Factories and warehouses that store goods in standing racks want to move whole racks without fork trucks. They need an underride automated guided vehicle: it drives under a rack, lifts it off its feet, carries it across the hall and sets it down. Racks stand close together, so the vehicle must also leave a row sideways and turn on the spot. It works among people, finds its own way, and recharges by itself at floor contacts. A rack must not sink if the power fails.

About 50 are built a year. It is a mid-priced machine: reliability counts for more than the last saving, but special tooling has to earn its cost.

| Need | Target or limit |
|---|---|
| Payload | 3,200 kg, its centre up to 80 mm off the middle in any direction and 0.5 m above the supports |
| Rack | 1,500 mm clear between legs, underside at 700 mm, flat over 1,100 x 1,400 mm |
| Vehicle length | 2,000 mm at most |
| Vehicle mass | 1,200 kg at most |
| Lift | rack feet at least 40 mm clear; full travel in 15 s at most |
| Travel, loaded | at least 0.8 m/s; forwards, backwards and sideways |
| Floor | dry concrete, 1% slope, humps of 10 mm |
| Ground clearance | at least 25 mm |
| Charging | 51.2 V system; flat floor contacts 15 ± 4 mm high, placed to suit the vehicle |
| Running time | 7 h at an average of 700 W |
| Protection and safety | IP20, indoors; ISO 3691-4 |

The designer's answer:

**1. What the floor and the rack ask**

I allow 1,050 kg for the vehicle, so 4,250 kg stands on the floor: 41.7 kN. Starting on the slope takes 0.4 kN for the 1% rise, 0.8 kN for an assumed 2% rolling resistance and 0.9 kN to gain 0.2 m/s², 2.1 kN in all. The lift raises 31.4 kN of load and about 1.5 kN of deck. Both ends of the castors' swing, and a load 80 mm off centre, have to be checked.

**2. Two steered wheels, so that it can go sideways**

Two fixed, differentially driven wheels are cheaper, but can't leave a row sideways. Four roller-rimmed wheels can, but on a rigid frame a hump leaves two of them carrying some 21 kN each on single rollers. I choose two drive wheels on the centre line, each steered through ±100°, and four castors near the corners.

**3. Keeping grip, empty or loaded**

Full braking takes 1.92 kN a wheel, which at a friction of 0.5 needs 3.8 kN of wheel load. Springs set to that would take three quarters of an empty vehicle's weight off its castors, since each end then weighs only 5.2 kN. So each drive wheel shares a rocker with two castors, and the load divides by leverage.

- The pivot lies 145 mm from the drive wheel and 85 mm from the castor swivels. The castors take 63%, or 55 to 74% as their 35 mm trail swings round.
- Sideways, only the castors resist heeling: 26.3 kN x 0.385 m = 10.1 kN m. Braking asks 3.8 kN x 1.02 m + 2.5 kN m for the offset load = 6.4 kN m. The drives' peak torque would ask about 9.5 kN m, which leaves almost nothing. So beyond 45° of steering the drives have to be held to 2.5 kN a wheel, which asks 5.0 kN x 1.02 m + 2.5 kN m = 7.6 kN m. The 1% slope adds nothing to these, as only the wheels' force on the floor counts.
- The pivot is 95 mm above the floor, so full braking shifts only about 0.8 kN between drive wheel and castors.
- A swing of ±3.5° gives 12 to 16 mm between drive wheel and castors.

The rocker is a 100 x 60 x 8 mm box beam with a 20 mm plate screwed under it. At the beam's edge the plate sees 10.4 kN x 205 mm / 25,600 mm³ = 83 MPa, well inside S355. GE 30 spherical bearings take up misalignment between the weldments.

**4. Torque at the wheel and at the steering**

- *Traction:* 4.8 N m x 40 x 0.9 = 172.8 N m. On a 250 mm wheel that is 1.38 kN, or 2.76 kN for both, against 2.1 kN. At 3,000 rpm the wheel runs at 75 rpm, 0.98 m/s.
- *Steering:* a standing 80 mm tyre under 10.4 kN resists with about 0.5 x 10.4 kN x 20 mm = 104 N m. A 40:1 gearmotor and a 22:110 gear pair give 200 N m.
- *Structure:* a slewing ring carries the wheel between milled seats. The wheel bracket is one milled piece, screwed to the steering plate.
- *Castors:* hard, crowned treads swing round under less side force than flat ones. I estimate that a turn on the spot after a straight run takes 2.2 kN at the leading drive wheel, against about 2.7 kN of grip.

**5. Lifting in 164 mm of height**

Between bed plate and lift frame there are 164 mm. A scissor with 1 m arms would start at 9.4° and need 33 kN / tan 9.4° = 200 kN of push. Hydraulic cylinders fit, but need flow control to stay level under an offset load, and can sink. Four linked screw jacks stay level by gearing.

- One worm turn lifts 1 mm. 6 N m x 5 x 2π / 0.001 m x 0.225 efficiency = 42 kN, against 33 kN.
- A Tr30x6 screw has a lead angle of 4°, below the friction angle of 5.7° at a friction of 0.1. The motor brake backs it up.
- Screws should not take side load. Four 40 mm columns in bronze bushes guide the deck, and the jack heads float on rubber mounts. Braking puts about 0.76 kN on each column, 177 mm above its bush when raised: 22 MPa.
- Each jack shares a faced sole plate with its column, levelled on the welded bed and bedded in 3 mm of epoxy.

Six rubber-faced pads span 996 x 1,236 mm, inside the rack's flat area.

**6. Seeing all round through one slot**

Two 275° scanners stand at opposite corners and look through a slot from z 148 to 200. Their beam lies at 175. Stop buttons and scanners act on a two-channel safety controller, which ramps the drives down at 0.8 m/s², removes their torque and drops the brakes.

**7. Energy, charging and cables**

- A 51.2 V, 150 Ah battery gives 7.68 kWh / 0.7 kW = 11 h when new, and 7.7 h at 70% of its capacity, when it is renewed. One of 100 Ah would give 7.3 h when new and soon fall short. At about 350 Wh a litre, the cells take 22 of the case's 37 litres. It slides out through a side hatch.
- The collector's brushes travel at 32 mm and reach down to 7 mm. Plates from 11 to 19 mm push them back by up to 12 mm, and by up to 17 mm when worn tyres have let the vehicle down by 5 mm. The brushes stand only 6 mm out of their head, so the whole head is sprung, by 20 mm; when lowered it has 26 mm of room above it. They stand 250 mm off centre, so a vehicle facing the wrong way finds no contact.
- Steered cables rise through the slewing ring and are gripped on its axis. A loose 510 mm takes up the turn: 100° / 0.51 m is about 200° a metre.
- Cables that cross the line of the deck's apron run below the bed or through two ducts, clear of it.

**8. Making 50 a year**

- *Chassis, rockers, lift frame:* laser-cut plate, mostly S355, and sawn tube, MAG-welded. Most threads are cut after welding; precise seats are cut in small plates before these join the chassis or the rocker.
- *Shell and skirts:* laser-cut sheet, mostly DC01, bent and welded where the shape asks for it, and powder-coated. Only the shell's corners are pressed; whether their tool pays at 200 a year has to be costed.
- *Shafts, pins, columns, bushes, wheel cores:* turned; columns are hardened and ground.
- *Trays, guards, panels:* laser-cut aluminium.
- *Bought:* motors, gearboxes, jacks, slewing rings, bearings, castors, tyres, battery, collector, scanners, controls.

The shell drops on with 2 to 3 mm of room all round; self-adjusting spacers bridge it as its screws go in.

**9. Order of assembly**

1. Weld and coat the chassis; build each drive unit on its steering plate and fit it to its rocker.
2. Raise the rockers into the chassis; fit pins, shims, stops and castors.
3. Level the sole plates and pour the epoxy; fit guides, gearboxes and jacks.
4. Set all spindles level, then lay in the shafts. Split coupling hubs let any one come out alone.
5. Fit controls, cables, scanners and battery.
6. Screw on the lift frame with the deck down, where wide holes find jacks and columns.
7. Fit skirts, shell, panels, deck and pads. Service is through the deck cover and side hatches.

**10. Check against the brief**

- Payload: lift force met, 42 against 33 kN. Heeling met under braking, 6.4 against 10.1 kN m. Driving off sideways asks 7.6 kN m once the drives' limit is set, and 9.5 kN m without it.
- Rack passage: met, 1,326 mm wide over screw heads and 622 mm high, against 1,500 and 700 mm.
- Flat area: met, 996 x 1,236 mm of 1,100 x 1,400 mm.
- Length: met, 1,756 mm of 2,000 mm.
- Mass: met, 1,050 kg of 1,200 kg. The parts add up to about 1,035 kg, and the cables come on top; stronger castors will add to it. To be weighed.
- Lift: met. Pads rise to 752 mm, 52 mm of clearance, or 47 mm on worn tyres, against 40 mm; 130 mm takes 13 s of the 15 s.
- Holding without power: met. Even without friction in the screws, the load puts only 33 kN x 1 mm / 2π / 5 = 1.1 N m on the motor's 8 N m brake.
- Travel: speed met, 0.98 against 0.8 m/s; sideways met, as both wheels steer past 90°. Turning on the spot is to be tested.
- Slope: met, 2.76 against 2.1 kN.
- Humps: swing met, 12 against 10 mm, but only while drive tyres and castor treads stand within 2 mm of each other; past that the worn ones must be renewed. Castor load missed: nothing evens out left and right, so one castor can carry its rocker's whole share. With the load 80 mm towards that end this is 23.0 kN x 0.74 = 17.0 kN, over its 16 kN rating. Full braking raises it to about 20 kN. Driving off at peak torque is worst: it shifts 5.4 kN to that end, and 1.7 kN from the drive wheel to the castor, which makes 28.4 kN x 0.74 + 1.7 kN = 22.7 kN. A rolling castor beam would cure this, but would narrow the base against heeling. So stronger castors must go in, rated for at least 23 kN. Whether such castors keep to 150 mm wheels and 200 mm of height, and what room bigger ones need to swing, has to be worked out.
- Ground clearance: met, 30 mm when new, against 25 mm.
- Charging: met. Worn or settled tyres and castor treads may let the vehicle down by 5 mm before the ground clearance falls to 25 mm. A plate of 19 mm then takes 12 + 5 = 17 mm of the head's 20 mm of spring travel. A flat battery can't lower the collector and is changed through the hatch.
- Running time: met with a new battery, 11 h from full to empty against 7 h. One that is due for renewal gives 7.7 h only if it can be drained to empty; its usable charge has to be measured, and renewal brought forward if that falls short.
- Finding its way: not shown yet. A navigation computer matches the scanners' range data to a map; it must stop within 52 mm of a rack's middle to keep the pads on the flat area, which is to be tested.
- IP20 and ISO 3691-4: to be tested, above all the stopping distance. In full braking with the load 80 mm to the rear, the leading drive wheel keeps about 4.6 kN and grips with 0.5 x 4.6 kN = 2.3 kN. Brakes of 8 N m would take 2.56 kN and could make it skid, so the wheel motors have brakes of 6 N m, which take 1.92 kN. Empty, that wheel carries only about 26% of its end's 5.2 kN, or 1.3 kN; braking takes 0.2 kN off it, which leaves about 0.55 kN of grip. The stopping ramp of 0.8 m/s² suits both: it takes 1.7 kN a wheel under full load and 0.42 kN empty. From 0.98 m/s the vehicle then runs on for 0.6 m, besides the time to react, and the scanners' fields must cover both. A carried rack's legs stand in their view, so fields that leave these out, and the shadows behind them, have to be worked out. Brakes that drop at speed will still make an empty vehicle skid; how far and how straight is to be tested.
- Price: not costed.

The hard castor treads also press on small patches, so the concrete must be sound.

The stronger castors and the drives' sideways limit aren't in the model that follows. They and the tests must be settled before any vehicle is released.

design.py (build123d, millimetres) builds the pieces and their assembly, and ends with product, the parts list, where each made piece names the folder of its shop programs. Its other words: bodies: what moves as one, the first standing still; joins: how the copies of a body hold; joints: a tree, each at 0 in the pose drawn; stops: copies that meet at the end of a range; couples: gears, screws, belts and cables; rolls: how it runs on the floor; cables: drawn only; order: each copy with the way it comes from, and how far; show: about six seconds of the product at work; along: threaded on before the wire is fixed; carries: the load of its use; yearly: how many are made in a year; spec: the ratings, loads, sizes and flows of such a product; drives: what moves each axis; tools: tool points with their payload; tolerances: datums, sizes and fits that matter, by piece. Part 1 of 5:

FILE: design.py
"""Underride guided vehicle for 3,200 kg: two steered drive units and four castors on two rockers, and a deck on four screw jacks."""

import functools
import math

from build123d import *


# ---------------------------------------------------------------- Sizes of the outside
# The origin lies on the floor under the middle of the deck, and the control panel faces -y.
HALF_W, HALF_L, TOP = 660, 875, 600
CLEARANCE = 30  # under the lower skirt
SLOT_Z = (148, 200)  # the gap that the scanners look through
SHELL_Z, SHELL_T, CORNER_R, EDGE_R = 322, 2.5, 50, 25
RECESS_X, RECESS_Z, RECESS_R, CHEEK_T, CHEEK_R, RELIEF = 502, 428, 5, 6, 5, 8
SLOPE_TOP_Y = HALF_L - (TOP - RECESS_Z)
SLOPE = Plane((0, -HALF_L, RECESS_Z), x_dir=(1, 0, 0), z_dir=(0, -1, 1))
DECK_GAP, DECK_Y, DECK_T = 2.5, 660, 6
DECK_X = RECESS_X + CHEEK_T - DECK_GAP
COVER_X, COVER_Y, COVER_T, COVER_SCREW_X, COVER_SCREW_Y = 377, 506, 2, 365, 495
PAD, PAD_H, PAD_X, PAD_Y, PAD_R, PAD_EDGE, PAD_SINK = 96, 22, 450, 570, 4, 0.5, (20, 11)
FACING_T = 4  # the rubber on a pad keeps the rack from sliding
PAD_BODY_H = PAD_H - FACING_T
SKIRT_T, SKIRT_TOP, SKIRT_CHAMFER, SKIRT_R, SKIRT_JOINT_Y = 3, 350, 36, 25, 820
INNER_X, INNER_Y = HALF_W - SHELL_T, HALF_L - SHELL_T  # the shell's inner faces
SHELL_GAP, BRACKET_GAP, SHELL_HOLE, SKIRT_HOLE = 2, 3, 7, 11  # the shell comes down with room all round; captive spacers take it up, and wide holes the rest
SKIRT_X, SKIRT_Y, BRACKET_X = INNER_X - SHELL_GAP, INNER_Y - SHELL_GAP, INNER_X - BRACKET_GAP  # outer faces
SEAT_X, SEAT_Y = SKIRT_X - SKIRT_T, SKIRT_Y - SKIRT_T  # inner faces
NOTCH_X, NOTCH_Y, NOTCH_Z = 590, 770, (119, 219)  # at the scanners' corners
SCREW_X, SCREW_Y, HATCH_POST_Y = 483, 704, 153
LOW_SCREW_Z, HIGH_SCREW_Z, SHELL_SCREW_Z, SLOPE_SCREW_S = 63, 245, 334, 224
LIGHT_Z, LIGHT_H, END_LIGHT, SIDE_LIGHT = 303, 11, (5, 443), (202, 584)
HATCH_Y, HATCH_Z, HATCH_GAP, HATCH_SCREW_Y, HATCH_SCREW_Z = 130, (216, 470), 1.5, 113, (232, 455)
BRACKET_Y, BRACKET_PITCH, BRACKET_Z = 406, 74, (428, 536)
GRILLE, GRILLE_RADII, OVAL, OVAL_SIZE = (-585, 444), (12, 22, 32), (563, 408), (56, 36)
PIN_HOLES = [(394, 484, 6), (-638, 549, 3), (-638, 345, 3)]
LINER_T, LINER_TOP, END_TIP_Y, SIDE_TIP_X, LINER_JOINT_Y = 2, 205, 840, 628, 735
END_KNEE, SIDE_KNEE = (330, 772), (576, 440)  # where the V of the slot's wall ends
SCANNER, SCANNER_Z = (-588, -810), 80

# The control panel, as x and the way up the slope
PANEL_T, LEGEND_T, PANEL_X, PANEL_SEAM_X, PANEL_S, PANEL_R = 3, 1.5, 499, 116, (29, 215), 3
PANEL_SCREWS = [(x, s) for x in (123, 476) for s in (40, 204)]
BLANK_SCREWS = [(x, s) for x in (-109, 109) for s in (45, 199)]
PANEL_WINDOW = ((117, 472), (48, 196))
HMI, HMI_SIZE, HMI_CUTOUT = (-289, 120), (214, 158), (197, 141)
STOPS, ANTENNAS = [(-448, 79), (448, 79)], [(-448, 165), (448, 165)]
START, HALT, SELECTOR, LAMP, NET_SOCKET, PENDANT, ISOLATOR = (-141, 155), (-141, 88), (224, 157), (296, 154), (228, 86), (296, 87), (361, 120)
BUTTON_HOLE, ISOLATOR_PITCH, PENDANT_PITCH = 22.3, 56, 23  # IEC 60947-5-1 for the buttons
LEFT_LEGEND, RIGHT_LEGEND, LEGEND_S, LEGEND_INSET = (-167, -117), (198, 402), (49, 193), 6
FLAP, FLAP_SIZE, FLAP_PITCH = (157, 92), (34, 48), 20

# ---------------------------------------------------------------- Sizes of the inside
# The chassis
BASE_Z, BED_Z, WEB_X, WEB_TOP, WEB_FOOT_Y = (38, 46), (405, 415), (562, 570), 500, 735
MEMBER_Y, MEMBER_Z, BAY_Y, BULKHEAD_T, GUSSET_Y, GUSSET_T, GUSSET_FOOT = (777, 785), (225, 385), 103, 6, 384, 8, 110
BED_Y, BED_WING, LIFTING_EYE = 400, (370, 540), (270, 465, 32)
POST_D, POST_L, LUG_T, TAPPED_T = 25, SEAT_X - WEB_X[1], 8, 5  # TAPPED_T: brackets that take an M5 thread
CABLE_WINDOW, WEB_WINDOW_AT, BAY_WINDOW, BAY_WINDOW_Z, BAY_WINDOW_X = (170, 40, 15), (235, 370), (290, 95, 20), 127.5, 350  # width, height and corner
BED_WINDOW, BED_WINDOW_AT = (30, 130, 12), (360, 200)  # cables leave the tray through the bed plate, and so pass under the apron's path
DUCT, DUCT_X, DUCT_Y, DUCT_SCREW_Y, DUCT_ACCESS = (100, 30, 2, 3), 280, (-700, -420), (-475, -435), 12  # the tube's width, height, wall and corner
CLINCH = {4: (5.4, 7.9), 5: (6.4, 8.7)}  # a self-clinching nut's shank and body
LEAD_IN, VENT_D = 0.5, 6
SPACER, SPACER_SLEEVE, SPACER_THREAD, SPACER_GRIP = (13, 16, 17), (10.5, 13), 7, 0.1  # a shell spacer's shank, shoulder and length behind the sheet; its sleeve's diameter and length
SCANNER_PILLARS, SCANNER_PLATE_T, SCANNER_PITCH = [(-524, -848), (-596, -700), (-636, -757)], 5, 56  # a sixth of a turn on a pillar tilts the beam by 0.2 degrees at most
SCANNER_PILLAR, SHELF_PILLAR = (8, 13, 20, 20), (6, 10, 100, 16)  # hexagon spacers: thread, flats, length and stud

# The rockers. Only the castors keep the vehicle from heeling, so they carry 63% of the load, and from 55 to 74% as they swing round.
STEER_Y, PIVOT_Y, PIVOT_Z, CASTOR_X, CASTOR_Y = 440, 585, 95, 420, 670
RING_Z, SEAT_DEPTH = (280, 320), 2  # the slewing ring lies between two milled seats
ROCKER_Z, ROCKER_PLATE_X = (RING_Z[1] - SEAT_DEPTH, RING_Z[1] - SEAT_DEPTH + 20), 192  # the plate is screwed under the welded beam, so that it fits the mill and stays flat
ROCKER_SWING, STOP_ARM, STOP_SCREW = 3.5, 175, 16  # 12 to 16 mm up and down between drive wheel and castors
BUFFER_TUBE, BUFFER_L, SLEEVE_HEAD = (28, 38), 26, (36, 3)
STOP_HOLE = round(BUFFER_TUBE[1] + 2 * STOP_ARM * math.sin(math.radians(ROCKER_SWING)), 1)
BEAM, BEAM_Y, ROCKER_CHEEK_T, DOUBLER_T = (100, 60, 8, 12), 695, 20, 15  # the tube's width, height, wall and corner
BEAM_SCREW_X, BEAM_SCREW_Y, BEAM_ACCESS = ((172,), (70, 140)), 28, 20  # the near row, and the far row that the wheel's load pulls on
BEARING, BEARING_BALL, BEARING_SHOULDER, BOSS_R = (30, 47, 22, 18), 40.7, 42, 35  # GE 30 to ISO 12240-1: bore, outside, and the widths of its inner and outer ring
BEARING_SEAT = BEARING[1] - 0.03  # P7, a press fit
JOURNAL_D, JOURNAL_L = BEARING[0] - 0.02, BEARING[2] - 0.5  # a pin is shorter than the inner ring, so that the cap clamps the ring
BEARING_CAP, CAP_THREAD = (36, 8, 1.5), 24  # diameter, thickness and chamfer
ROCKER_GAP, PIN_SHIM_T = 6, 3  # shims of 0.5 to 6 under the pins take up both weldments' widths; the beam's sag then draws each bearing against its cheek's shoulder
ROCKER_X = WEB_X[0] - ROCKER_GAP - ROCKER_CHEEK_T
BEARING_X = ROCKER_X + BEARING[3] / 2
PIN_FLANGE, PIN_CIRCLE, PIN_SEAT, PIN_PLAY = (88, 10), 68, 40, 0.1
CASTOR_H, CASTOR_D, CASTOR_TRAIL, CASTOR_PLATE, CASTOR_PITCH, CASTOR_PAD_T, CASTOR_TREAD = 200, 150, 35, (175, 140, 10), (140, 105), 15, (10, 60)
CASTOR_CROWN, CASTOR_EDGE = 1.5, 3  # a hard, crowned tread stands on a small patch, so that the drives can swing a loaded castor round

# The drive units, about the foot of the steering axis
WHEEL_D, WHEEL_W, BAND_D, CORE_D, CORE_WEB, CORE_POCKET, WHEEL_PILOT, WHEEL_CIRCLE = 250, 80, 202, 190, 12, 150, 50, 80
SHOULDER_T, KEEPER, KEEPER_CIRCLE, KEEPER_THREAD = 3, (140, 200, 4), 170, 14  # the tyre lies between a shoulder and a keeper ring
TYRE_GRIP = 0.1  # the tyre's band is ordered as much under size again, for a press of 0.2; it is drawn at its nominal bore
AXLE_Z, CHEEK_X, CHEEK_HALF, GEARBOX_D, GEARBOX_CIRCLE, MOTOR_X, WHEEL_RATIO = WHEEL_D / 2, (45, 65), 92, 130, 152, 92, 40
SWIVEL_Z, SWIVEL_R, LOBE, EAR_ANGLE = (RING_Z[0] + SEAT_DEPTH - 20, RING_Z[0] + SEAT_DEPTH), 128, (250, 55), 115
BRACKET_TOP, BRACKET_LUG, LUG_Y = SWIVEL_Z[0] + SEAT_DEPTH, (58, 25), (50, CHEEK_HALF)  # the wheel bracket's two lugs: reach and height
EDGE_SCREWS, EDGE_THREAD, LUG_SCREWS = [(sum(CHEEK_X) / 2, y) for y in (-60, -20, 20, 60)], 26, [(90, way * sum(LUG_Y) / 2) for way in (-1, 1)]
CABLE_X, CABLE_Y, CABLE_SLOT, PINION_WASHER = 82, 11, (42, 18), (28, 5)
MAST_Z, MAST_W, MAST_Y, MAST_HOLE, MAST_SCREWS, BUNDLE_X = 368, 64, (-84, -42, 34), 48, [(-16, -70), (16, -70)], 8  # it holds the four cables on the steering axis
BRIDGE_Y, BRIDGE_Z, BRIDGE_REACH, BRIDGE_SCREWS = 365, 536, 40, [(-20, -389), (20, -389)]
TROUGH, TROUGH_Y, TROUGH_SCREWS, TIE_Y = (64, 25, 2), (8 - BRIDGE_Y, -36), [(-21, 20 - BRIDGE_Y), (21, 20 - BRIDGE_Y)], -45
RING_BORE, RACE_D, RING_CIRCLES, RING_SEATS, PILOT_PLAY = 190, 250, (216, 286), (258, 338), 0.05
MODULE, RING_TEETH, PINION_TEETH, BACKLASH, PINION_Z, PINION_BORE, PINION_SINK = 3, 110, 22, 0.15, (286, 316), 20, (30, 10)
PINION_X = MODULE * (RING_TEETH + PINION_TEETH) / 2
GEARMOTOR_PILOT, GEARMOTOR_PITCH, STEER_RANGE, STEER_POST_ANGLE, STEER_SWITCH, SWITCH_TURN = 60, 70, 100, 56, (178, 9), -20
MOTOR_FRAME, MOTOR_L, LIFT_MOTOR_L, MOTOR_PITCH, MOTOR_PILOT, MOTOR_SHAFT = 110, 190, 205, 92, 95, 19

# The lift
STROKE, JACK_Y, COLUMN_Y, WORM_X, SHAFT_H, FOOT_T, LEAD, WORM_RATIO, LIFT_RATIO = 130, 350, 480, 45, 55, 15, 6, 6, 5
SHAFT_X, SHAFT_Z = PAD_X - WORM_X, BED_Z[1] + SHAFT_H
STUB_D, STUB_L, SHAFT_D, KEY, COUPLING = 16, 25, 20, (5, 18, 3), (55, 78, 30)  # KEY: width, length and depth in the shaft, DIN 6885; COUPLING: diameter, length and hub
KEYWAY_W = KEY[0] - 0.03  # P9, a tight fit
BOX_STUB, JACK_STUB, BOX_PITCH, LIFT_MOTOR_Y = 82, 90, 100, 150
SPIDER = COUPLING[1] - 2 * STUB_L
SIDE_SHAFT_L, CROSS_SHAFT_L = JACK_Y - JACK_STUB - BOX_STUB - 2 * SPIDER, SHAFT_X - 2 * BOX_STUB - 2 * SPIDER
JACK_FEET, JACK_TUBE = [(x, y) for x in (-65, 30) for y in (-52, 52)], 42
# A jack and its guide stand on one sole plate that is faced on both sides. Three pairs of screws level it on the welded bed, to 0.1 mm a metre, and epoxy fills the gap.
CHOCK_T, SOLE_T, SOLE_X, SOLE_Y, SOLE_CORNER, SOLE_ROOM, LEVELLING_L = 3, 12, 78, (-92, 190), 25, 4, 16  # about the jack
SOLE_Z, SOLE_PUSH, SOLE_PULL = BED_Z[1] + CHOCK_T + SOLE_T, [(12, -78), (-65, 153), (65, 153)], [(36, -78), (-65, 175), (65, 175)]
JACK_AXIS = SHAFT_Z - SOLE_Z
FRAME_Z, FRAME_X, FRAME_Y, FRAME_BAR_Y, RIB_OFFSET, RIB = (TOP - DECK_T - 15, TOP - DECK_T), (372, 498), 640, (502, 580), 43, (1240, 55, 10)
HEAD_Z, HEAD_MARGIN, HEAD_WINDOW = (FRAME_Z[0] - 8, FRAME_Z[0]), 70, (44, 61)  # a plate under each corner of the frame takes a jack and a column
HEAD_FLANGE, HEAD_PITCH, HEAD_HOLE, HEAD_WASHER = (64, 116), 84, 14, (8.4, 23, 4)  # wide holes under thick washers leave jack and column where they stand, 3 mm each way
# The columns guide the deck: each ends in a spherical bearing, which passes side loads without play and lets the frame sag.
# The jacks only lift: each head floats on a laminated mount. Of 760 N a corner in a brake stop, its spindle gets 50 N, and of the frame's sag 4 N m.
LOAD_CELL, MOUNT_RUBBER, MOUNT_FLANGE_T, MOUNT_STOP = (60, 40), (22, 8), 8, (16, 32, 4, 1)  # MOUNT_STOP, against lifting off: stem, head, its thickness and its gap
HOLDER_T, COLUMN_NECK = 20, (36, 5)
BUSH_D, BUSH_L, BUSH_FLANGE, BUSH_GRIP, BUSH_CLOSURE, JOURNAL = 48, 20, (58, 5), 0.07, 0.05, 39.9
BUSH_BORE = 40 + BUSH_CLOSURE  # as turned: the press closes it to 40
GUIDE_Z, GUIDE_D, GUIDE_FLANGE, GUIDE_CIRCLE, NIPPLE_Z = (390, 510), 62, (104, 14), 84, 80
COLLAR_D, STOP_WASHER, OVERRUN = 50, (56, 8), 3
COLLAR_Z = GUIDE_Z[1] + BUSH_FLANGE[1] + OVERRUN
COLUMN_FOOT_Z = GUIDE_Z[0] - BUSH_FLANGE[1] - OVERRUN - STROKE
LIFT_SWITCHES = [(-COLUMN_Y, COLUMN_FOOT_Z - STOP_WASHER[1] / 2 + rise) for rise in (0, STROKE)]  # level with a stop washer when the deck is down, and up
SWITCH_BARREL, SWITCH_L, SWITCH_GAP, SWITCH_BAR = 63, 75, 2, (40, 8)
BOX_HALF, GUARD_T, GUARD_FOOT, GUARD_INSET = 41, 2, 18, 22  # guards lie over all shafts and couplings
CROSS_GUARD, CROSS_GUARD_NOTCH, SIDE_GUARD, SIDE_GUARD_LOW, SIDE_GUARD_Y = (SHAFT_X - 88, 100), 27, (234, 70), 18, 167  # length and width; heights over the bed

# The electrics
BATTERY_Z, BATTERY_H, BATTERY_SCREWS, BATTERY_NOSE = 238, 160, [(-70, 432), (70, 432)], (40, 7)
RAIL_ANGLE, BATTERY_RAIL_X, SLIDE_T, SLIDE_RAMP, SLIDE_SCREW, SILL_DROP = (40, 20, 4), (-550, 638), 6, 60, (28, 20), 3  # the slides run out to the hatch, above both sills
BATTERY_RAIL_L, BATTERY_RAIL_Z = BATTERY_RAIL_X[1] - BATTERY_RAIL_X[0], BATTERY_Z - SLIDE_T
CATCH_X, CATCH_Z, CATCH_GROOVE = 592, (408, 416), (-350, 10, 6)  # the catch stops the battery with 200 mm still under the bed plate
TRAY_X, TRAY_Y, TRAY_T, TRAY_SCREWS = 335, (-395, -70), 6, [(x, y) for x in (-323, 323) for y in (-378, -88)]
TRAY_Z = BED_Z[1] + TRAY_T
RAIL_X, RAIL_Y, RAIL_SCREWS_X = (-325, 110), -165, (-305, -105, 95)
RAIL_UNITS = {"Safety controller": (-275, 90, 100), "Motion monitor": (-205, 45, 100), "IO module": (-155, 45, 100), "Ethernet switch": (-105, 45, 90), "Radio": (-60, 40, 90),
              "Terminal strip": (35, 130, 45)}  # x, width, height
TRAY_UNITS = {"Navigation computer": ([(-215, -320)], (170, 90, 55)), "Gyro": ([(-75, -330)], (36, 36, 20)), "Fuse holder": ([(240, -150)], (90, 36, 35)),
              "Control fuse": ([(240, -100)], (50, 24, 30)), "Contactor": ([(275, -230)], (54, 54, 60)), "Charge diode": ([(170, -230)], (90, 54, 40)),
              "Bus bar": ([(220, -320)], (150, 56, 30))}  # places and size
OUTPUT_BOARD, OUTPUT_BOARD_AT, OUTPUT_BOARD_PITCH, STANDOFF_L = (100, 70), (50, -315), (90, 60), 12
HEAT_PLATE, HEAT_PLATE_AT, HEAT_PLATE_PITCH, DRIVE, DRIVE_PITCH = (266, 286, 8), (205, 252), (246, 266), (180, 80, 45), 86
SHELF_T, SHELF_WINDOW, TIE_SLOT, TIE_PITCH = 3, (210, 70), (4, 10), (20, 64)  # a ladder over the drives carries their cables, level with the cross guards
TIE_BAR, TIE_BAR_AT, TIE_BAR_PITCH = (200, 20), (210, -186), 180  # it carries the feeders over the tray
SHELF_Z = BED_Z[1] + HEAT_PLATE[2] + SHELF_PILLAR[2] + SHELF_T
EAR_T, EAR_REACH, PLUG_H, RAIL_PLUG_Y = 5, 7, 10, 50  # the screw ears and the plugs of bought units
PLUGS = {"Navigation computer": 5, "Gyro": 1, "Fuse holder": 2, "Control fuse": 2, "Contactor": 2, "Charge diode": 3, "Bus bar": 5, "Converter": 3, "Steering drive": 6, "Servo drive": 6}
BATTERY_PLUG, GEARMOTOR_PLUG, LOAD_CELL_PLUG = ((-70, -30), (300, 375)), (48, CABLE_Y, -130), (9, 45, 20)
SOUNDER_PITCH, SOUNDER_PLUG = 90, (0, 42, 30)
# The charging collector stands between the wheels' tracks, and off centre, so that a vehicle the wrong way round finds no contact.
# Its brushes travel 2 mm above the skirts' edge, and come down on a floor plate that is 15 +-4 mm high.
COLLECTOR_X, COLLECTOR, COLLECTOR_FLANGE, COLLECTOR_PITCH, COLLECTOR_STROKE = 250, (110, 140, 82), (164, 150, 4), (140, 120), 25
COLLECTOR_HEAD, COLLECTOR_RAM, BRUSH, BRUSH_X = (100, 130, 30), (30, 50, 10), (30, 110, 6), 28  # COLLECTOR_RAM: rod, collar and its thickness
COLLECTOR_STUD_Y, COLLECTOR_PLUG_Y = -30, 40


# ---------------------------------------------------------------- Ways to draw
FREE = {3: 3.4, 4: 4.5, 5: 5.5, 6: 6.6, 8: 9, 10: 11, 12: 13.5, 16: 17.5}  # clearance holes
TURN = Rot(0, 0, 180)
FACING = {"+x": Rot(0, 90, 0), "-x": Rot(0, -90, 0), "+y": Rot(-90, 0, 0), "-y": Rot(90, 0, 0), "+z": Rot(0, 0, 0), "-z": Rot(180, 0, 0)}
CUT = Mode.SUBTRACT


def about(middle, size):
    return (middle - size / 2, middle + size / 2)


def both(half):
    return (-half, half)


def grid(us, vs):
    return [(u, v) for u in us for v in vs]


def square(middle, pitch):
    return grid(about(middle[0], pitch), about(middle[1], pitch))


def polar(r, angle, middle=(0, 0)):
    return (middle[0] + r * math.cos(math.radians(angle)), middle[1] + r * math.sin(math.radians(angle)))


def ring_of(d, count, middle=(0, 0)):
    """A bolt circle that straddles the axes."""
    return [polar(d / 2, (k + 0.5) * 360 / count, middle) for k in range(count)]


def mirrored(half):
    """An outline from its half at +u."""
    return half + [(-u, v) for u, v in reversed(half) if u]


def outline(points, mode=Mode.ADD):
    turning = sum(a[0] * b[1] - a[1] * b[0] for a, b in zip(points, [*points[1:], points[0]]))
    return Polygon(*(points if turning > 0 else points[::-1]), align=None, mode=mode)


def oblong(u, v, r=0, mode=Mode.ADD):
    with Locations((sum(u) / 2, sum(v) / 2)):
        size = (abs(u[1] - u[0]), abs(v[1] - v[0]))
        return RectangleRounded(*size, r, mode=mode) if r else Rectangle(*size, mode=mode)


def holes(d, points):
    with Locations(*points):
        Circle(d / 2, mode=CUT)


def block(x, y, z, mode=Mode.ADD):
    with Locations((sum(x) / 2, sum(y) / 2, sum(z) / 2)):
        Box(*(abs(b - a) for a, b in (x, y, z)), mode=mode)


def rod(d, span, points=((0, 0),), axis="z", mode=Mode.ADD):
    """Cylinders along an axis, through points that give the other two coordinates."""
    k = "xyz".index(axis)
    with Locations(*[Pos(*p[:k], sum(span) / 2, *p[k:]) * FACING["+" + axis] for p in points]):
        Cylinder(d / 2, abs(span[1] - span[0]), mode=mode)


def bore(d, span, points=((0, 0),), axis="z"):
    rod(d, span, points, axis, CUT)


def seat(d, span, place=(0, 0), axis="z"):
    """A bore that fits, with a lead-in at the second end of its span."""
    k, way = "xyz".index(axis), math.copysign(1, span[1] - span[0])
    bore(d, span, [place], axis)
    with Locations(Pos(*place[:k], span[1] - way * LEAD_IN / 2, *place[k:]) * FACING["+-"[way < 0] + axis]):
        Cone(d / 2, d / 2 + LEAD_IN, LEAD_IN, mode=CUT)


def lathe(points, axis="z", mode=Mode.ADD):
    """Revolves a half section, given as diameters and places along the axis."""
    with BuildSketch({"x": Plane.YX, "y": Plane.XY, "z": Plane.XZ}[axis]) as half:
        outline([(d / 2, z) for d, z in points])
    revolve(half.sketch, Axis((0, 0, 0), [float(axis == a) for a in "xyz"]), mode=mode)


def bent(points, t, r, plane):
    """The section of a bent sheet. The points run along one face, the metal lies to their left, and r is the inner radius."""
    points = [Vector(p) for p in points]
    ways = [(b - a).normalized() for a, b in zip(points, points[1:])]
    lefts = [Vector(-w.Y, w.X) for w in ways]
    edges, rims = [], []
    for off in (0, t):
        first = here = points[0] + lefts[0] * off
        for k, corner in enumerate(points[1:-1]):
            turn = math.atan2(ways[k].cross(ways[k + 1]).Z, ways[k].dot(ways[k + 1]))
            reach = r + t if turn > 0 else -r
            centre = corner - ways[k] * abs(reach * math.tan(turn / 2)) + lefts[k] * reach
            a, m, b = (centre - n * (reach - off) for n in (lefts[k], (lefts[k] + lefts[k + 1]).normalized(), lefts[k + 1]))
            edges += [Edge.make_line(here, a)] if (a - here).length > 1e-6 else []
            edges.append(Edge.make_three_point_arc(a, m, b))
            here = b
        last = points[-1] + lefts[-1] * off
        edges += [Edge.make_line(here, last)] if (last - here).length > 1e-6 else []
        rims.append((first, last))
    return plane * Face(Wire(edges + [Edge.make_line(a, b) for a, b in zip(*rims)]))


def at_x(x):
    return Plane.YZ.offset(x)


def at_y(y):
    """Sketches in x and z; it extrudes toward -y."""
    return Plane.XZ.offset(-y)


def at_z(z):
    return Plane.XY.offset(z)


# ---------------------------------------------------------------- The yellow shell: 2.5 mm sheet, butt-welded and ground flush
# The left side and the rear repeat the right side and the front
BRACKET_SCREWS = grid([*about(-BRACKET_Y, BRACKET_PITCH), *about(BRACKET_Y, BRACKET_PITCH)], BRACKET_Z)
HATCH_SCREWS = grid(both(HATCH_SCREW_Y), HATCH_SCREW_Z)
COVER_SCREWS = grid(both(COVER_SCREW_X), [COVER_SCREW_Y * k / 3 for k in (-3, -1, 1, 3)]) + grid([0], both(COVER_SCREW_Y))
PADS = grid(both(PAD_X), (-PAD_Y, 0, PAD_Y))
ACROSS = (-SCREW_X, 0, SCREW_X)
PANEL_NUTS, PANEL_CORNERS = mirrored(PANEL_SCREWS[:-1]), mirrored(PANEL_SCREWS[-1:])  # the upper corner screws go into the slope stays


def make_shell_side():
    x, y, wall = HALF_W - CORNER_R, HALF_L - CORNER_R, (INNER_X, HALF_W)
    with BuildPart() as p:
        extrude(bent([(x, -HALF_L), (HALF_W, -HALF_L), (HALF_W, HALF_L), (x, HALF_L)], SHELL_T, CORNER_R - SHELL_T, at_z(SHELL_Z)), TOP - EDGE_R - SHELL_Z, dir=(0, 0, 1))
        extrude(bent([(HALF_W, SHELL_Z), (HALF_W, TOP), (RECESS_X + CHEEK_T, TOP)], SHELL_T, EDGE_R - SHELL_T, at_y(-y)), 2 * y, dir=(0, 1, 0))
        block(wall, both(HATCH_Y), HATCH_Z, CUT)
        bore(SHELL_HOLE, wall, BRACKET_SCREWS + grid(both(SCREW_Y), [SHELL_SCREW_Z]), "x")
        for *place, d in PIN_HOLES:
            bore(d, wall, [place], "x")
        with BuildSketch(at_x(INNER_X)):
            with Locations(OVAL):
                SlotOverall(*OVAL_SIZE)
            for r in GRILLE_RADII:
                bridge = math.degrees(4 / r)
                for start in (-45, 135):
                    SlotArc(Pos(GRILLE) * Edge.make_circle(r, start_angle=start + bridge, end_angle=start + 180 - bridge), 4)
        extrude(amount=SHELL_T, mode=CUT)
    return p.part


def make_shell_end():
    inner, outer = RECESS_X + CHEEK_T, HALF_W - CORNER_R
    with BuildPart() as p:
        slope = [(-DECK_Y - DECK_GAP, TOP), (-SLOPE_TOP_Y, TOP), (-HALF_L, RECESS_Z), (-HALF_L, SHELL_Z)]
        extrude(bent(slope, SHELL_T, RECESS_R, at_x(-RECESS_X)), 2 * RECESS_X, dir=(1, 0, 0))
        block(both(outer), (-HALF_L, -INNER_Y), (SHELL_Z, RECESS_Z - RELIEF))
        block(both(inner), (RELIEF - SLOPE_TOP_Y, -DECK_Y - DECK_GAP), (TOP - SHELL_T, TOP))
        for x in (inner, -outer):
            extrude(bent([(CORNER_R - HALF_L, TOP), (-HALF_L, TOP), (-HALF_L, SHELL_Z)], SHELL_T, EDGE_R - SHELL_T, at_x(x)), outer - inner, dir=(1, 0, 0))
        bore(SHELL_HOLE, (-HALF_L, -INNER_Y), grid(ACROSS, [SHELL_SCREW_Z]), "y")
        with BuildSketch(SLOPE):
            for side in (-1, 1):
                oblong([side * x for x in PANEL_WINDOW[0]], PANEL_WINDOW[1], 3)
            for d, points in ((CLINCH[5][0], PANEL_NUTS), (CLINCH[4][0], BLANK_SCREWS), (SHELL_HOLE, PANEL_CORNERS + grid(ACROSS, [SLOPE_SCREW_S]))):
                with Locations(*points):
                    Circle(d / 2)
        extrude(amount=-SHELL_T, mode=CUT)
    return p.part


CHEEK_LAP, CHEEK_HOLES = 25, [(-835, 450), (-735, 550)]  # under the slope, where the welding jig pins it


def make_right_cheek():
    with BuildPart() as p:
        with BuildSketch(at_x(RECESS_X)) as s:
            low, back = RECESS_Z - RELIEF, RELIEF - SLOPE_TOP_Y
            outline([(-HALF_L, low), (CHEEK_LAP - HALF_L, low), (back, TOP - CHEEK_LAP), (back, TOP), (-HALF_L, TOP)])
            fillet(s.vertices().sort_by_distance((-HALF_L, TOP))[0], EDGE_R)
            holes(FREE[6], CHEEK_HOLES)
        extrude(amount=CHEEK_T)
        fillet(p.faces().sort_by(Axis.X)[0].edges().filter_by(lambda e: SLOPE.to_local_coords(e.center()).Z > 0), CHEEK_R)
    return p.part


def make_left_cheek():
    with BuildPart() as p:
        add(mirror(make_right_cheek(), Plane.YZ, mode=Mode.PRIVATE))
    return p.part


def make_shell_corner():
    with BuildPart() as p:
        revolve(bent([(CORNER_R, -EDGE_R), (CORNER_R, 0), (0, 0)], SHELL_T, EDGE_R - SHELL_T, Plane.XZ), Axis.Z, 90)
    return p.part


def make_hatch_frame():
    half, step = HATCH_Y - 1, SKIRT_TOP + 2
    with BuildPart() as p:
        with BuildSketch(at_x(INNER_X - TAPPED_T)):
            outline(mirrored([(half, HATCH_Z[0]), (half, step), (HATCH_Y + 16, step), (HATCH_Y + 16, HATCH_Z[1] + 16)]))
            oblong(both(BAY_Y + 1), (BATTERY_Z - SILL_DROP, HATCH_Z[1] - 8), 3, CUT)
            holes(5, HATCH_SCREWS)
        extrude(amount=TAPPED_T)
    return p.part


def make_hatch():
    with BuildPart() as p:
        with BuildSketch(at_x(INNER_X)):
            oblong(both(HATCH_Y - HATCH_GAP), (HATCH_Z[0], HATCH_Z[1] - HATCH_GAP), 2)
            holes(FREE[5], HATCH_SCREWS)
        extrude(amount=SHELL_T)
    return p.part


def make_spacer_nut():
    """From the sheet's inner face, like a clinch nut."""
    (shank, shoulder, length), sleeve, knurl = SPACER, SPACER_SLEEVE[0], SPACER[0] + SPACER_GRIP
    with BuildPart() as p:
        lathe([(sleeve, -SKIRT_T), (knurl, -SKIRT_T), (knurl, 0), (shoulder, 0), (shoulder, 3), (shank, 3), (shank, length), (5, length), (5, length - SPACER_THREAD), (sleeve, length - SPACER_THREAD)])
    return p.part


def make_spacer_sleeve():
    """The shell's screw drags it round and out of its nut, on a left-hand thread, until it meets the shell."""
    return make_washer(5.2, *SPACER_SLEEVE)


def make_oval_plug():
    w, h = OVAL_SIZE
    with BuildPart() as p:
        for z, thick, more in ((0, 1, 3), (-SHELL_T, SHELL_T, 0), (-SHELL_T - 2, 2, 1.2)):
            with BuildSketch(at_z(z)):
                SlotOverall(w + more, h + more)
            extrude(amount=thick)
        with BuildSketch():
            SlotOverall(w - 3, h - 3)
        extrude(amount=-SHELL_T - 2, mode=CUT)
    return p.part


# ---------------------------------------------------------------- The black skirts and the scanner slot
def end_skirt(z, screw_z):
    """The strip across an end, round both chamfered corners, with the notch for the scanner."""
    plan = mirrored([(SKIRT_X - SKIRT_CHAMFER, -SKIRT_Y), (SKIRT_X, SKIRT_CHAMFER - SKIRT_Y), (SKIRT_X, -SKIRT_JOINT_Y)])
    extrude(bent(plan[3:] + plan[:3], SKIRT_T, SKIRT_R, at_z(z[0])), z[1] - z[0], dir=(0, 0, 1))
    block((-HALF_W, -NOTCH_X), (-HALF_L, -NOTCH_Y), NOTCH_Z, CUT)
    bore(SKIRT_HOLE, (-SKIRT_Y, -SEAT_Y), grid(both(SCREW_X), [screw_z]), "y")


def make_upper_end_skirt():
    with BuildPart() as p:
        end_skirt((SLOT_Z[1], SKIRT_TOP), HIGH_SCREW_Z)
        bore(SPACER[0], (-SKIRT_Y, -SEAT_Y), grid(ACROSS, [SHELL_SCREW_Z]), "y")
        for side in (-1, 1):
            block([side * x for x in END_LIGHT], (-SKIRT_Y, -SEAT_Y), about(LIGHT_Z, LIGHT_H), CUT)
    return p.part


def make_lower_end_skirt():
    with BuildPart() as p:
        end_skirt((CLEARANCE, SLOT_Z[0]), LOW_SCREW_Z)
    return p.part


def side_skirt_notch():
    oblong((NOTCH_Y, HALF_L), NOTCH_Z, mode=CUT)


def upper_side_skirt(notched):
    with BuildPart() as p:
        with BuildSketch(at_x(-SKIRT_T / 2)):
            oblong((HATCH_Y, SKIRT_JOINT_Y - 0.5), (SLOT_Z[1], SKIRT_TOP))
            oblong(SIDE_LIGHT, about(LIGHT_Z, LIGHT_H), mode=CUT)
            holes(SKIRT_HOLE, grid((HATCH_POST_Y, SCREW_Y), [HIGH_SCREW_Z]))
            holes(SPACER[0], [(SCREW_Y, SHELL_SCREW_Z)])
            if notched:
                side_skirt_notch()
        extrude(amount=SKIRT_T)
    return p.part


def make_upper_side_skirt():
    return upper_side_skirt(False)


def make_notched_side_skirt():
    return upper_side_skirt(True)


def make_lower_side_skirt():
    with BuildPart() as p:
        with BuildSketch(at_x(SEAT_X)):
            oblong(both(SKIRT_JOINT_Y - 0.5), (CLEARANCE, SLOT_Z[0]))
            holes(SKIRT_HOLE, grid(both(SCREW_Y), [LOW_SCREW_Z]))
            side_skirt_notch()
        extrude(amount=SKIRT_T)
    return p.part


FLOOR_Z = SLOT_Z[0] - 1  # top of the slot's floor
END_WALL = [(SCANNER[0] + 100, -END_KNEE[1]), (-END_KNEE[0], -END_KNEE[1]), (0, -END_TIP_Y), (END_KNEE[0], -END_KNEE[1]), (SIDE_KNEE[0] + 4, -END_KNEE[1])]
SIDE_WALL = [(SIDE_KNEE[0], -SIDE_KNEE[1]), (SIDE_TIP_X, 0), SIDE_KNEE]


def make_end_slot_floor():
    corner = SKIRT_CHAMFER + 4
    with BuildPart() as p:
        with BuildSketch(at_z(FLOOR_Z)):
            back = [(x, y + LINER_T) for x, y in END_WALL[::-1]]
            outline([(SCANNER[0] + 62, -SEAT_Y), (SEAT_X - corner, -SEAT_Y), (SEAT_X - 0.5, corner - SEAT_Y), (SEAT_X - 0.5, -LINER_JOINT_Y), (back[0][0], -LINER_JOINT_Y), *back, (END_WALL[0][0], SCANNER[1] - 20)])
        extrude(amount=-LINER_T)
    return p.part


def make_end_slot_wall():
    with BuildPart() as p:
        extrude(bent(END_WALL, LINER_T, 2 * LINER_T, at_z(FLOOR_Z)), LINER_TOP - FLOOR_Z, dir=(0, 0, 1))
    return p.part


def make_side_slot_floor():
    x, y = WEB_X[1] + DOUBLER_T + 3, LINER_JOINT_Y - 6
    back = [(x, y), (x, SIDE_KNEE[1] + 40), (SIDE_KNEE[0] - 3, SIDE_KNEE[1] + 20), (SIDE_KNEE[0] - 3, SIDE_KNEE[1] - 15)]  # clear of the pivot doublers
    with BuildPart() as p:
        with BuildSketch(at_z(FLOOR_Z)):
            outline([(SEAT_X, -y), (SEAT_X, y), *back, (SIDE_TIP_X - 5, 0), *[(u, -v) for u, v in back[::-1]]])
        extrude(amount=-LINER_T)
    return p.part


def make_side_slot_wall():
    with BuildPart() as p:
        extrude(bent(SIDE_WALL, LINER_T, 2 * LINER_T, at_z(FLOOR_Z)), LINER_TOP - FLOOR_Z, dir=(0, 0, 1))
    return p.part


# An opal profile: its nose fills the skirt's slot, and the LED board slides into its back
LED_BOARD, LED_DEPTH, LED_PLUG_X, BOARD_T, XH_PLUG_H = (370, 20), 8, 176, 1.6, 7
TAPE, TAPE_Y = (7, 0.8), 9.5
DIFFUSER_SECTION = mirrored([(5.3, SKIRT_T), (5.3, -TAPE[1]), (13, -TAPE[1]), (13, -LED_DEPTH - 3.6), (8.5, -LED_DEPTH - 3.6), (8.5, -LED_DEPTH - BOARD_T), (10.2, -LED_DEPTH - BOARD_T),
                             (10.2, 0.2 - LED_DEPTH), (9, 0.2 - LED_DEPTH), (9, -2.8), (3.3, -2.8), (3.3, 1)])


def diffuser_length(slot):
    return slot[1] - slot[0] - 1


def diffuser(slot):
    with BuildPart() as p:
        with BuildSketch(Plane.YZ):
            outline(DIFFUSER_SECTION)
        extrude(amount=diffuser_length(slot) / 2, both=True)
    return p.part


def make_end_diffuser():
    return diffuser(END_LIGHT)


def make_side_diffuser():
    return diffuser(SIDE_LIGHT)


def make_tape(slot):
    with BuildPart() as p:
        block(both(diffuser_length(slot) / 2), both(TAPE[0] / 2), (-TAPE[1], 0))
    return p.part


def make_led_board():
    with BuildPart() as p:
        block(both(LED_BOARD[0] / 2), both(LED_BOARD[1] / 2), (0, BOARD_T))
    return p.part


# ---------------------------------------------------------------- The deck
APRON_T, APRON_Z = 1.5, 455  # a finger guard for the raised deck
COVER_RIB, COVER_RIB_PITCH = (690, 30, 4), 240  # the cover bears a step


def make_deck():
    with BuildPart() as p:
        with BuildSketch(at_z(TOP)):
            oblong(both(DECK_X), both(DECK_Y), 3)
            oblong(both(COVER_SCREW_X - 15), both(COVER_SCREW_Y - 15), 20, CUT)
            holes(6, COVER_SCREWS)
            holes(FREE[12], PADS)
        extrude(amount=-DECK_T)
    return p.part


def make_apron():
    x, y = DECK_X - 1, DECK_Y - 1
    with BuildPart() as p:
        extrude(bent([(3 - x, -y), (x, -y), (x, y - 3)], APRON_T, 2 * APRON_T, at_z(APRON_Z)), TOP - DECK_T - APRON_Z, dir=(0, 0, 1))
    return p.part


def make_service_cover():
    with BuildPart() as p:
        with BuildSketch():
            oblong(both(COVER_X), both(COVER_Y), 10)
            holes(FREE[6], COVER_SCREWS)
        extrude(amount=COVER_T)
    return p.part


def make_cover_rib():
    length, high, t = COVER_RIB
    with BuildPart() as p:
        with BuildSketch(at_y(t / 2)):
            outline(mirrored([(length / 2, 0), (length / 2, -high / 3), (length / 2 - 2 * high, -high)]))
        extrude(amount=t)
    return p.part


def make_pad():
    with BuildPart() as p:
        with BuildSketch():
            RectangleRounded(PAD, PAD, PAD_R)
        extrude(amount=PAD_BODY_H)
        chamfer(p.edges().group_by(Axis.Z)[-1], PAD_EDGE)
        with Locations((0, 0, PAD_BODY_H)):
            CounterBoreHole(FREE[12] / 2, PAD_SINK[0] / 2, PAD_SINK[1])
    return p.part


def make_pad_facing():
    with BuildPart() as p:
        with BuildSketch():
            RectangleRounded(PAD - 2 * PAD_EDGE, PAD - 2 * PAD_EDGE, PAD_R - PAD_EDGE)
            holes(PAD_SINK[0], [(0, 0)])
        extrude(amount=FACING_T)
    return p.part


# ---------------------------------------------------------------- The control panel, drawn flat on its slope
def legend_screws(x):
    return grid((x[0] + LEGEND_INSET, x[1] - LEGEND_INSET), (LEGEND_S[0] + LEGEND_INSET, LEGEND_S[1] - LEGEND_INSET))


FLAP_SCREWS = grid(about(FLAP[0], FLAP_PITCH), [FLAP[1]])


def panel_plate(side):
    oblong((side * PANEL_SEAM_X, side * PANEL_X), PANEL_S)
    holes(FREE[5], [(side * x, s) for x, s in PANEL_SCREWS[:-1]])
    holes(SHELL_HOLE, [PANEL_CORNERS[side < 0]])
    holes(BUTTON_HOLE, [STOPS[side > 0]])
    holes(16.5, [ANTENNAS[side > 0]])


def right_hand_holes():
    holes(BUTTON_HOLE, [SELECTOR, NET_SOCKET])
    holes(8.2, [LAMP])
    holes(19, [PENDANT])
    holes(52, [ISOLATOR])
    holes(FREE[4], square(ISOLATOR, ISOLATOR_PITCH))


def make_left_panel():
    with BuildPart() as p:
        with BuildSketch() as s:
            panel_plate(-1)
            fillet(s.vertices().group_by(Axis.X)[0], PANEL_R)
            oblong(about(HMI[0], HMI_CUTOUT[0]), about(HMI[1], HMI_CUTOUT[1]), mode=CUT)
            holes(BUTTON_HOLE, [START, HALT])
            holes(3, legend_screws(LEFT_LEGEND))
        extrude(amount=PANEL_T)
    return p.part


def make_right_panel():
    with BuildPart() as p:
        with BuildSketch() as s:
            panel_plate(1)
            fillet(s.vertices().group_by(Axis.X)[-1], PANEL_R)
            right_hand_holes()
            holes(3, legend_screws(RIGHT_LEGEND) + FLAP_SCREWS + square(PENDANT, PENDANT_PITCH))
            oblong(about(FLAP[0], 12), about(FLAP[1], 30), 2, CUT)  # a spare port
        extrude(amount=PANEL_T)
    return p.part


def make_blank_panel():
    with BuildPart() as p:
        with BuildSketch():
            oblong(both(PANEL_SEAM_X - 1), PANEL_S, 1)
            holes(FREE[4], BLANK_SCREWS)
        extrude(amount=PANEL_T)
    return p.part


def make_rear_panel():
    with BuildPart() as p:
        with BuildSketch():
            oblong(both(PANEL_X), PANEL_S, PANEL_R)
            holes(FREE[5], PANEL_NUTS)
            holes(SHELL_HOLE, PANEL_CORNERS)
            holes(BUTTON_HOLE, STOPS)
        extrude(amount=PANEL_T)
    return p.part


def make_left_legend_plate():
    with BuildPart() as p:
        with BuildSketch():
            oblong(LEFT_LEGEND, LEGEND_S, 4)
            holes(BUTTON_HOLE, [START, HALT])
            holes(FREE[3], legend_screws(LEFT_LEGEND))
        extrude(amount=LEGEND_T)
    return p.part


def make_right_legend_plate():
    with BuildPart() as p:
        with BuildSketch():
            oblong(RIGHT_LEGEND, LEGEND_S, 4)
            right_hand_holes()
            holes(FREE[3], legend_screws(RIGHT_LEGEND) + square(PENDANT, PENDANT_PITCH))
        extrude(amount=LEGEND_T)
    return p.part


def make_port_cover():
    with BuildPart() as p:
        with BuildSketch():
            RectangleRounded(*FLAP_SIZE, 4)
            holes(FREE[3], grid(both(FLAP_PITCH / 2), [0]))
        extrude(amount=LEGEND_T)
    return p.part


# Bought panel devices: z = 0 is the face that they bear on
HMI_SCREEN, HMI_DEPTH = (both(77), (-36, 50)), 39
HMI_CLIPS = [Rot(0, 0, a) * Pos(HMI_CUTOUT[0] / 2 - 0.5, s, 0) for a in (0, 180) for s in both(58)]


def make_touch_panel():
    w, h = HMI_CUTOUT[0] / 2 - 0.5, HMI_CUTOUT[1] / 2 - 0.5
    with BuildPart() as p:
        with BuildSketch():
            RectangleRounded(*HMI_SIZE, 2)
        extrude(amount=6)
        chamfer(p.edges().group_by(Axis.Z)[-1], 1.5)
        block(both(HMI_SIZE[0] / 2 - 9), both(HMI_SIZE[1] / 2 - 8), (5.4, 6), CUT)
        block(*HMI_SCREEN, (3, 6), CUT)
        for k in range(8):
            block(about((k - 3.5) * 19.5, 14), (-64, -53), (5.4, 6))
        block(both(w), both(h), (-HMI_DEPTH, 0))
        for x, s in grid(both(w), both(58)):
            block(about(x, 8), about(s, 10), (-14, -10), CUT)
        block(both(12), both(8), (-HMI_DEPTH - 12, -HMI_DEPTH))
    return p.part


def make_touch_screen():
    with BuildPart() as p:
        block(*HMI_SCREEN, (3, 5.2))
    return p.part


def make_panel_clip():
    with BuildPart() as p:
        block((0, 8), both(5), (-16, -10))
        block((-4, 0), both(5), (-14, -10))
        rod(4, (-10, -PANEL_T), [(5, 0)])
    return p.part


BARREL, BUTTON_DEPTH = 14, 48  # a device's M22 thread, and its depth to the terminals
BUTTON_BACK = [(0, -BUTTON_DEPTH), (19.5, -BUTTON_DEPTH), (19.5, -BARREL), (22, -BARREL), (22, 0)]


def make_stop_button_body():
    with BuildPart() as p:
        lathe([*BUTTON_BACK, (70, 0), (70, 1.5), (60, 1.5), (60, 1), (30, 1), (30, 6), (26, 6), (26, 24), (14, 24), (14, 10), (0, 10)])
    return p.part


def make_stop_button():
    with BuildPart() as p:
        lathe([(0, 10), (14, 10), (14, 26), (34, 26), (40, 29), (40, 40), (0, 40)])
        fillet(p.edges().group_by(Axis.Z)[-1], 5)
    return p.part


def make_bezel():
    with BuildPart() as p:
        lathe([*BUTTON_BACK, (29.5, 0), (29.5, 3), (27, 6), (24, 6), (24, 1), (0, 1)])
    return p.part


def make_button_cap():
    with BuildPart() as p:
        rod(23.5, (1, 6.5))
        fillet(p.edges().group_by(Axis.Z)[-1], 1.5)
    return p.part


def make_selector_knob():
    with BuildPart() as p:
        rod(23.5, (1, 8))
        block(both(3.5), (-11, 21), (8, 21))
        fillet(p.edges().group_by(Axis.Z)[-1], 2)
    return p.part


def make_network_socket():
    with BuildPart() as p:
        lathe([(0, -BARREL), (22, -BARREL), (22, 0), (30, 0), (30, 5), (26, 5), (26, 16), (22, 19), (0, 19)])
        block(both(6), (-23, -10), (0, 8))
        block(both(8), both(8), (19, 21))
    return p.part


def make_pilot_lamp():
    with BuildPart() as p:
        lathe([(0, -20), (8, -20), (8, 0), (11, 0), (11, 2), (7, 3), (5, 5), (0, 5.5)])
    return p.part


def make_pendant_socket():
    with BuildPart() as p:
        with BuildSketch():
            RectangleRounded(30, 30, 3)
            holes(FREE[3], square((0, 0), PENDANT_PITCH))
        extrude(amount=2)
        lathe([(0, -20), (18.5, -20), (18.5, 0), (22, 0), (22, 11), (17, 11), (17, 4), (13, 4), (13, 9), (0, 9)])
    return p.part


ISOLATOR_DEPTH, STUD_DEPTH = 42, 56

def make_isolator():
    with BuildPart() as p:
        block(both(34), both(34), (-ISOLATOR_DEPTH, 0))
        rod(51, (0, PANEL_T + LEGEND_T + 2))
        bore(4, (-10, 0), square((0, 0), ISOLATOR_PITCH))
        rod(14, (-STUD_DEPTH, -ISOLATOR_DEPTH), grid(both(16), [0]))
    return p.part


def make_isolator_knob():
    with BuildPart() as p:
        lathe([(0, 0), (49, 0), (47, 18), (43, 22), (32, 22), (30, 30), (0, 30)])
        with BuildSketch(at_z(18)):
            SlotOverall(51, 14)
        extrude(amount=10)
        bore(26, (29.5, 30))
    return p.part


def make_antenna():
    with BuildPart() as p:
        with BuildSketch(Plane.XZ):
            with BuildLine():
                Polyline((0, 40), (0, -16), (8, -16), (8, 0), (39, 0), (39, 7), (35, 11), (32, 25))
                RadiusArc((32, 25), (0, 40), -46)
            make_face()
        revolve(axis=Axis.Z)
    return p.part


# ---------------------------------------------------------------- Fasteners, to their standards
def make_cap_screw(d, length):
    """ISO 4762."""
    head, key = {4: (7, 3), 5: (8.5, 4), 6: (10, 5), 8: (13, 6), 10: (16, 8), 12: (18, 10), 16: (24, 14)}[d]
    with BuildPart() as p:
        lathe([(0, -length), (d - 1, -length), (d, 0.5 - length), (d, 0), (head, 0), (head, 0.9 * d), (0.9 * head, d), (0, d)])
        with BuildSketch(at_z(d)):
            RegularPolygon(key / 2, 6, major_radius=False)
        extrude(amount=-0.55 * d, mode=CUT)
    return p.part


def make_button_screw(d, length):
    """ISO 7380."""
    head, key = {3: (5.7, 2), 4: (7.6, 2.5), 5: (9.5, 3), 6: (10.5, 4), 8: (14, 5)}[d]
    high, flat = 0.55 * d, 0.62 * key
    with BuildPart() as p:
        with BuildSketch(Plane.XZ):
            with BuildLine():
                Polyline((flat, high), (0, high), (0, -length), (d / 2 - 0.4, -length), (d / 2, 0.4 - length), (d / 2, 0), (head / 2, 0), (head / 2, 0.15 * high))
                RadiusArc((head / 2, 0.15 * high), (flat, high), -0.6 * head)
            make_face()
        revolve(axis=Axis.Z)
        with BuildSketch(at_z(high)):
            RegularPolygon(key / 2, 6, major_radius=False)
        extrude(amount=-0.6 * high, mode=CUT)
    return p.part


SUNK = 2.24  # a countersunk head's diameter over its thread's


def make_sunk_screw(d, length):
    """ISO 10642."""
    with BuildPart() as p:
        lathe([(0, -length), (d - 1, -length), (d, 0.5 - length), (d, (1 - SUNK) * d / 2), (SUNK * d, 0), (0, 0)])
        with BuildSketch():
            RegularPolygon({6: 4, 8: 5, 12: 8}[d] / 2, 6, major_radius=False)
        extrude(amount=-0.44 * d, mode=CUT)
    return p.part


def make_set_screw(d, length):
    """ISO 4026."""
    with BuildPart() as p:
        lathe([(0, -length), (d - 1.2, -length), (d, 0.6 - length), (d, 0), (0, 0)])
        with BuildSketch():
            RegularPolygon(d / 4, 6, major_radius=False)
        extrude(amount=-0.6 * d, mode=CUT)
    return p.part


def make_pillar(d, flats, length, stud):
    """A hexagon spacer, from the shoulder of its stud."""
    with BuildPart() as p:
        with BuildSketch():
            RegularPolygon(flats / 2, 6, major_radius=False)
        extrude(amount=length)
        rod(d, (-stud, 0))
        bore(d, (length - 2 * d, length))
    return p.part


def make_washer(inner, outer, thick):
    with BuildPart() as p:
        lathe([(inner, 0), (outer, 0), (outer, thick), (inner, thick)])
    return p.part


def make_clinch_nut(d):
    shank, body = CLINCH[d]
    with BuildPart() as p:
        lathe([(d, -0.9), (shank, -0.9), (shank, 0), (body, 0), (body, 2), (d, 2)])
    return p.part


def make_grease_nipple():
    """DIN 71412 A, M6."""
    with BuildPart() as p:
        lathe([(0, -5.5), (6, -5.5), (6, 3), (4.6, 3), (4.6, 5), (6.5, 6.5), (6.5, 7.5), (4, 10), (0, 10)])
        with BuildSketch():
            RegularPolygon(3.5, 6, major_radius=False)
        extrude(amount=3)
    return p.part


def make_thin_nut(d, flats, thick):
    """ISO 4035."""
    with BuildPart() as p:
        with BuildSketch():
            RegularPolygon(flats / 2, 6, major_radius=False)
            Circle(d / 2, mode=CUT)
        extrude(amount=thick)
    return p.part


# ---------------------------------------------------------------- The chassis: one MAG weldment
JACKS = [Pos(PAD_X, y, SOLE_Z) for y in both(JACK_Y)]
GUIDES = grid(both(PAD_X), both(COLUMN_Y))
JACK_SCREWS, PUSH_SCREWS, PULL_SCREWS = ([(side * (PAD_X + u), end * (JACK_Y + v)) for side in (1, -1) for end in (-1, 1) for u, v in points] for points in (JACK_FEET, SOLE_PUSH, SOLE_PULL))
GUIDE_SCREWS = [p for g in GUIDES for p in ring_of(GUIDE_CIRCLE, 4, g)]
BOX_SCREWS = [p for x in (0, SHAFT_X, -SHAFT_X) for p in square((x, 0), BOX_PITCH)]
HEAT_PLATES = grid(both(HEAT_PLATE_AT[0]), [HEAT_PLATE_AT[1]])
HEAT_PLATE_SCREWS = [p for x, y in HEAT_PLATES for p in grid(about(x, HEAT_PLATE_PITCH[0]), about(y, HEAT_PLATE_PITCH[1]))]
COLLECTOR_HOLES = grid(both(COLLECTOR_PITCH[0] / 2), both(COLLECTOR_PITCH[1] / 2))
CROSS_GUARD_HOLES = grid(both(CROSS_GUARD[0] / 2 - 2 * GUARD_INSET), both((CROSS_GUARD[1] + GUARD_FOOT) / 2 + 1))
SIDE_GUARD_HOLES = grid([(SIDE_GUARD[1] + GUARD_FOOT) / 2 + 1], both(SIDE_GUARD[0] / 2 - 2 * GUARD_INSET))
GUARD_SCREWS = mirrored([(SHAFT_X / 2 + u, v) for u, v in CROSS_GUARD_HOLES] + [(SHAFT_X + u, y + v) for y in both(SIDE_GUARD_Y) for u, v in SIDE_GUARD_HOLES])
BED_WINDOWS, DUCT_SCREWS = grid(both(BED_WINDOW_AT[0]), both(BED_WINDOW_AT[1])), grid(both(DUCT_X), DUCT_SCREW_Y)
SOUNDER_SCREWS = grid(about(GRILLE[0], SOUNDER_PITCH), [GRILLE[1]])
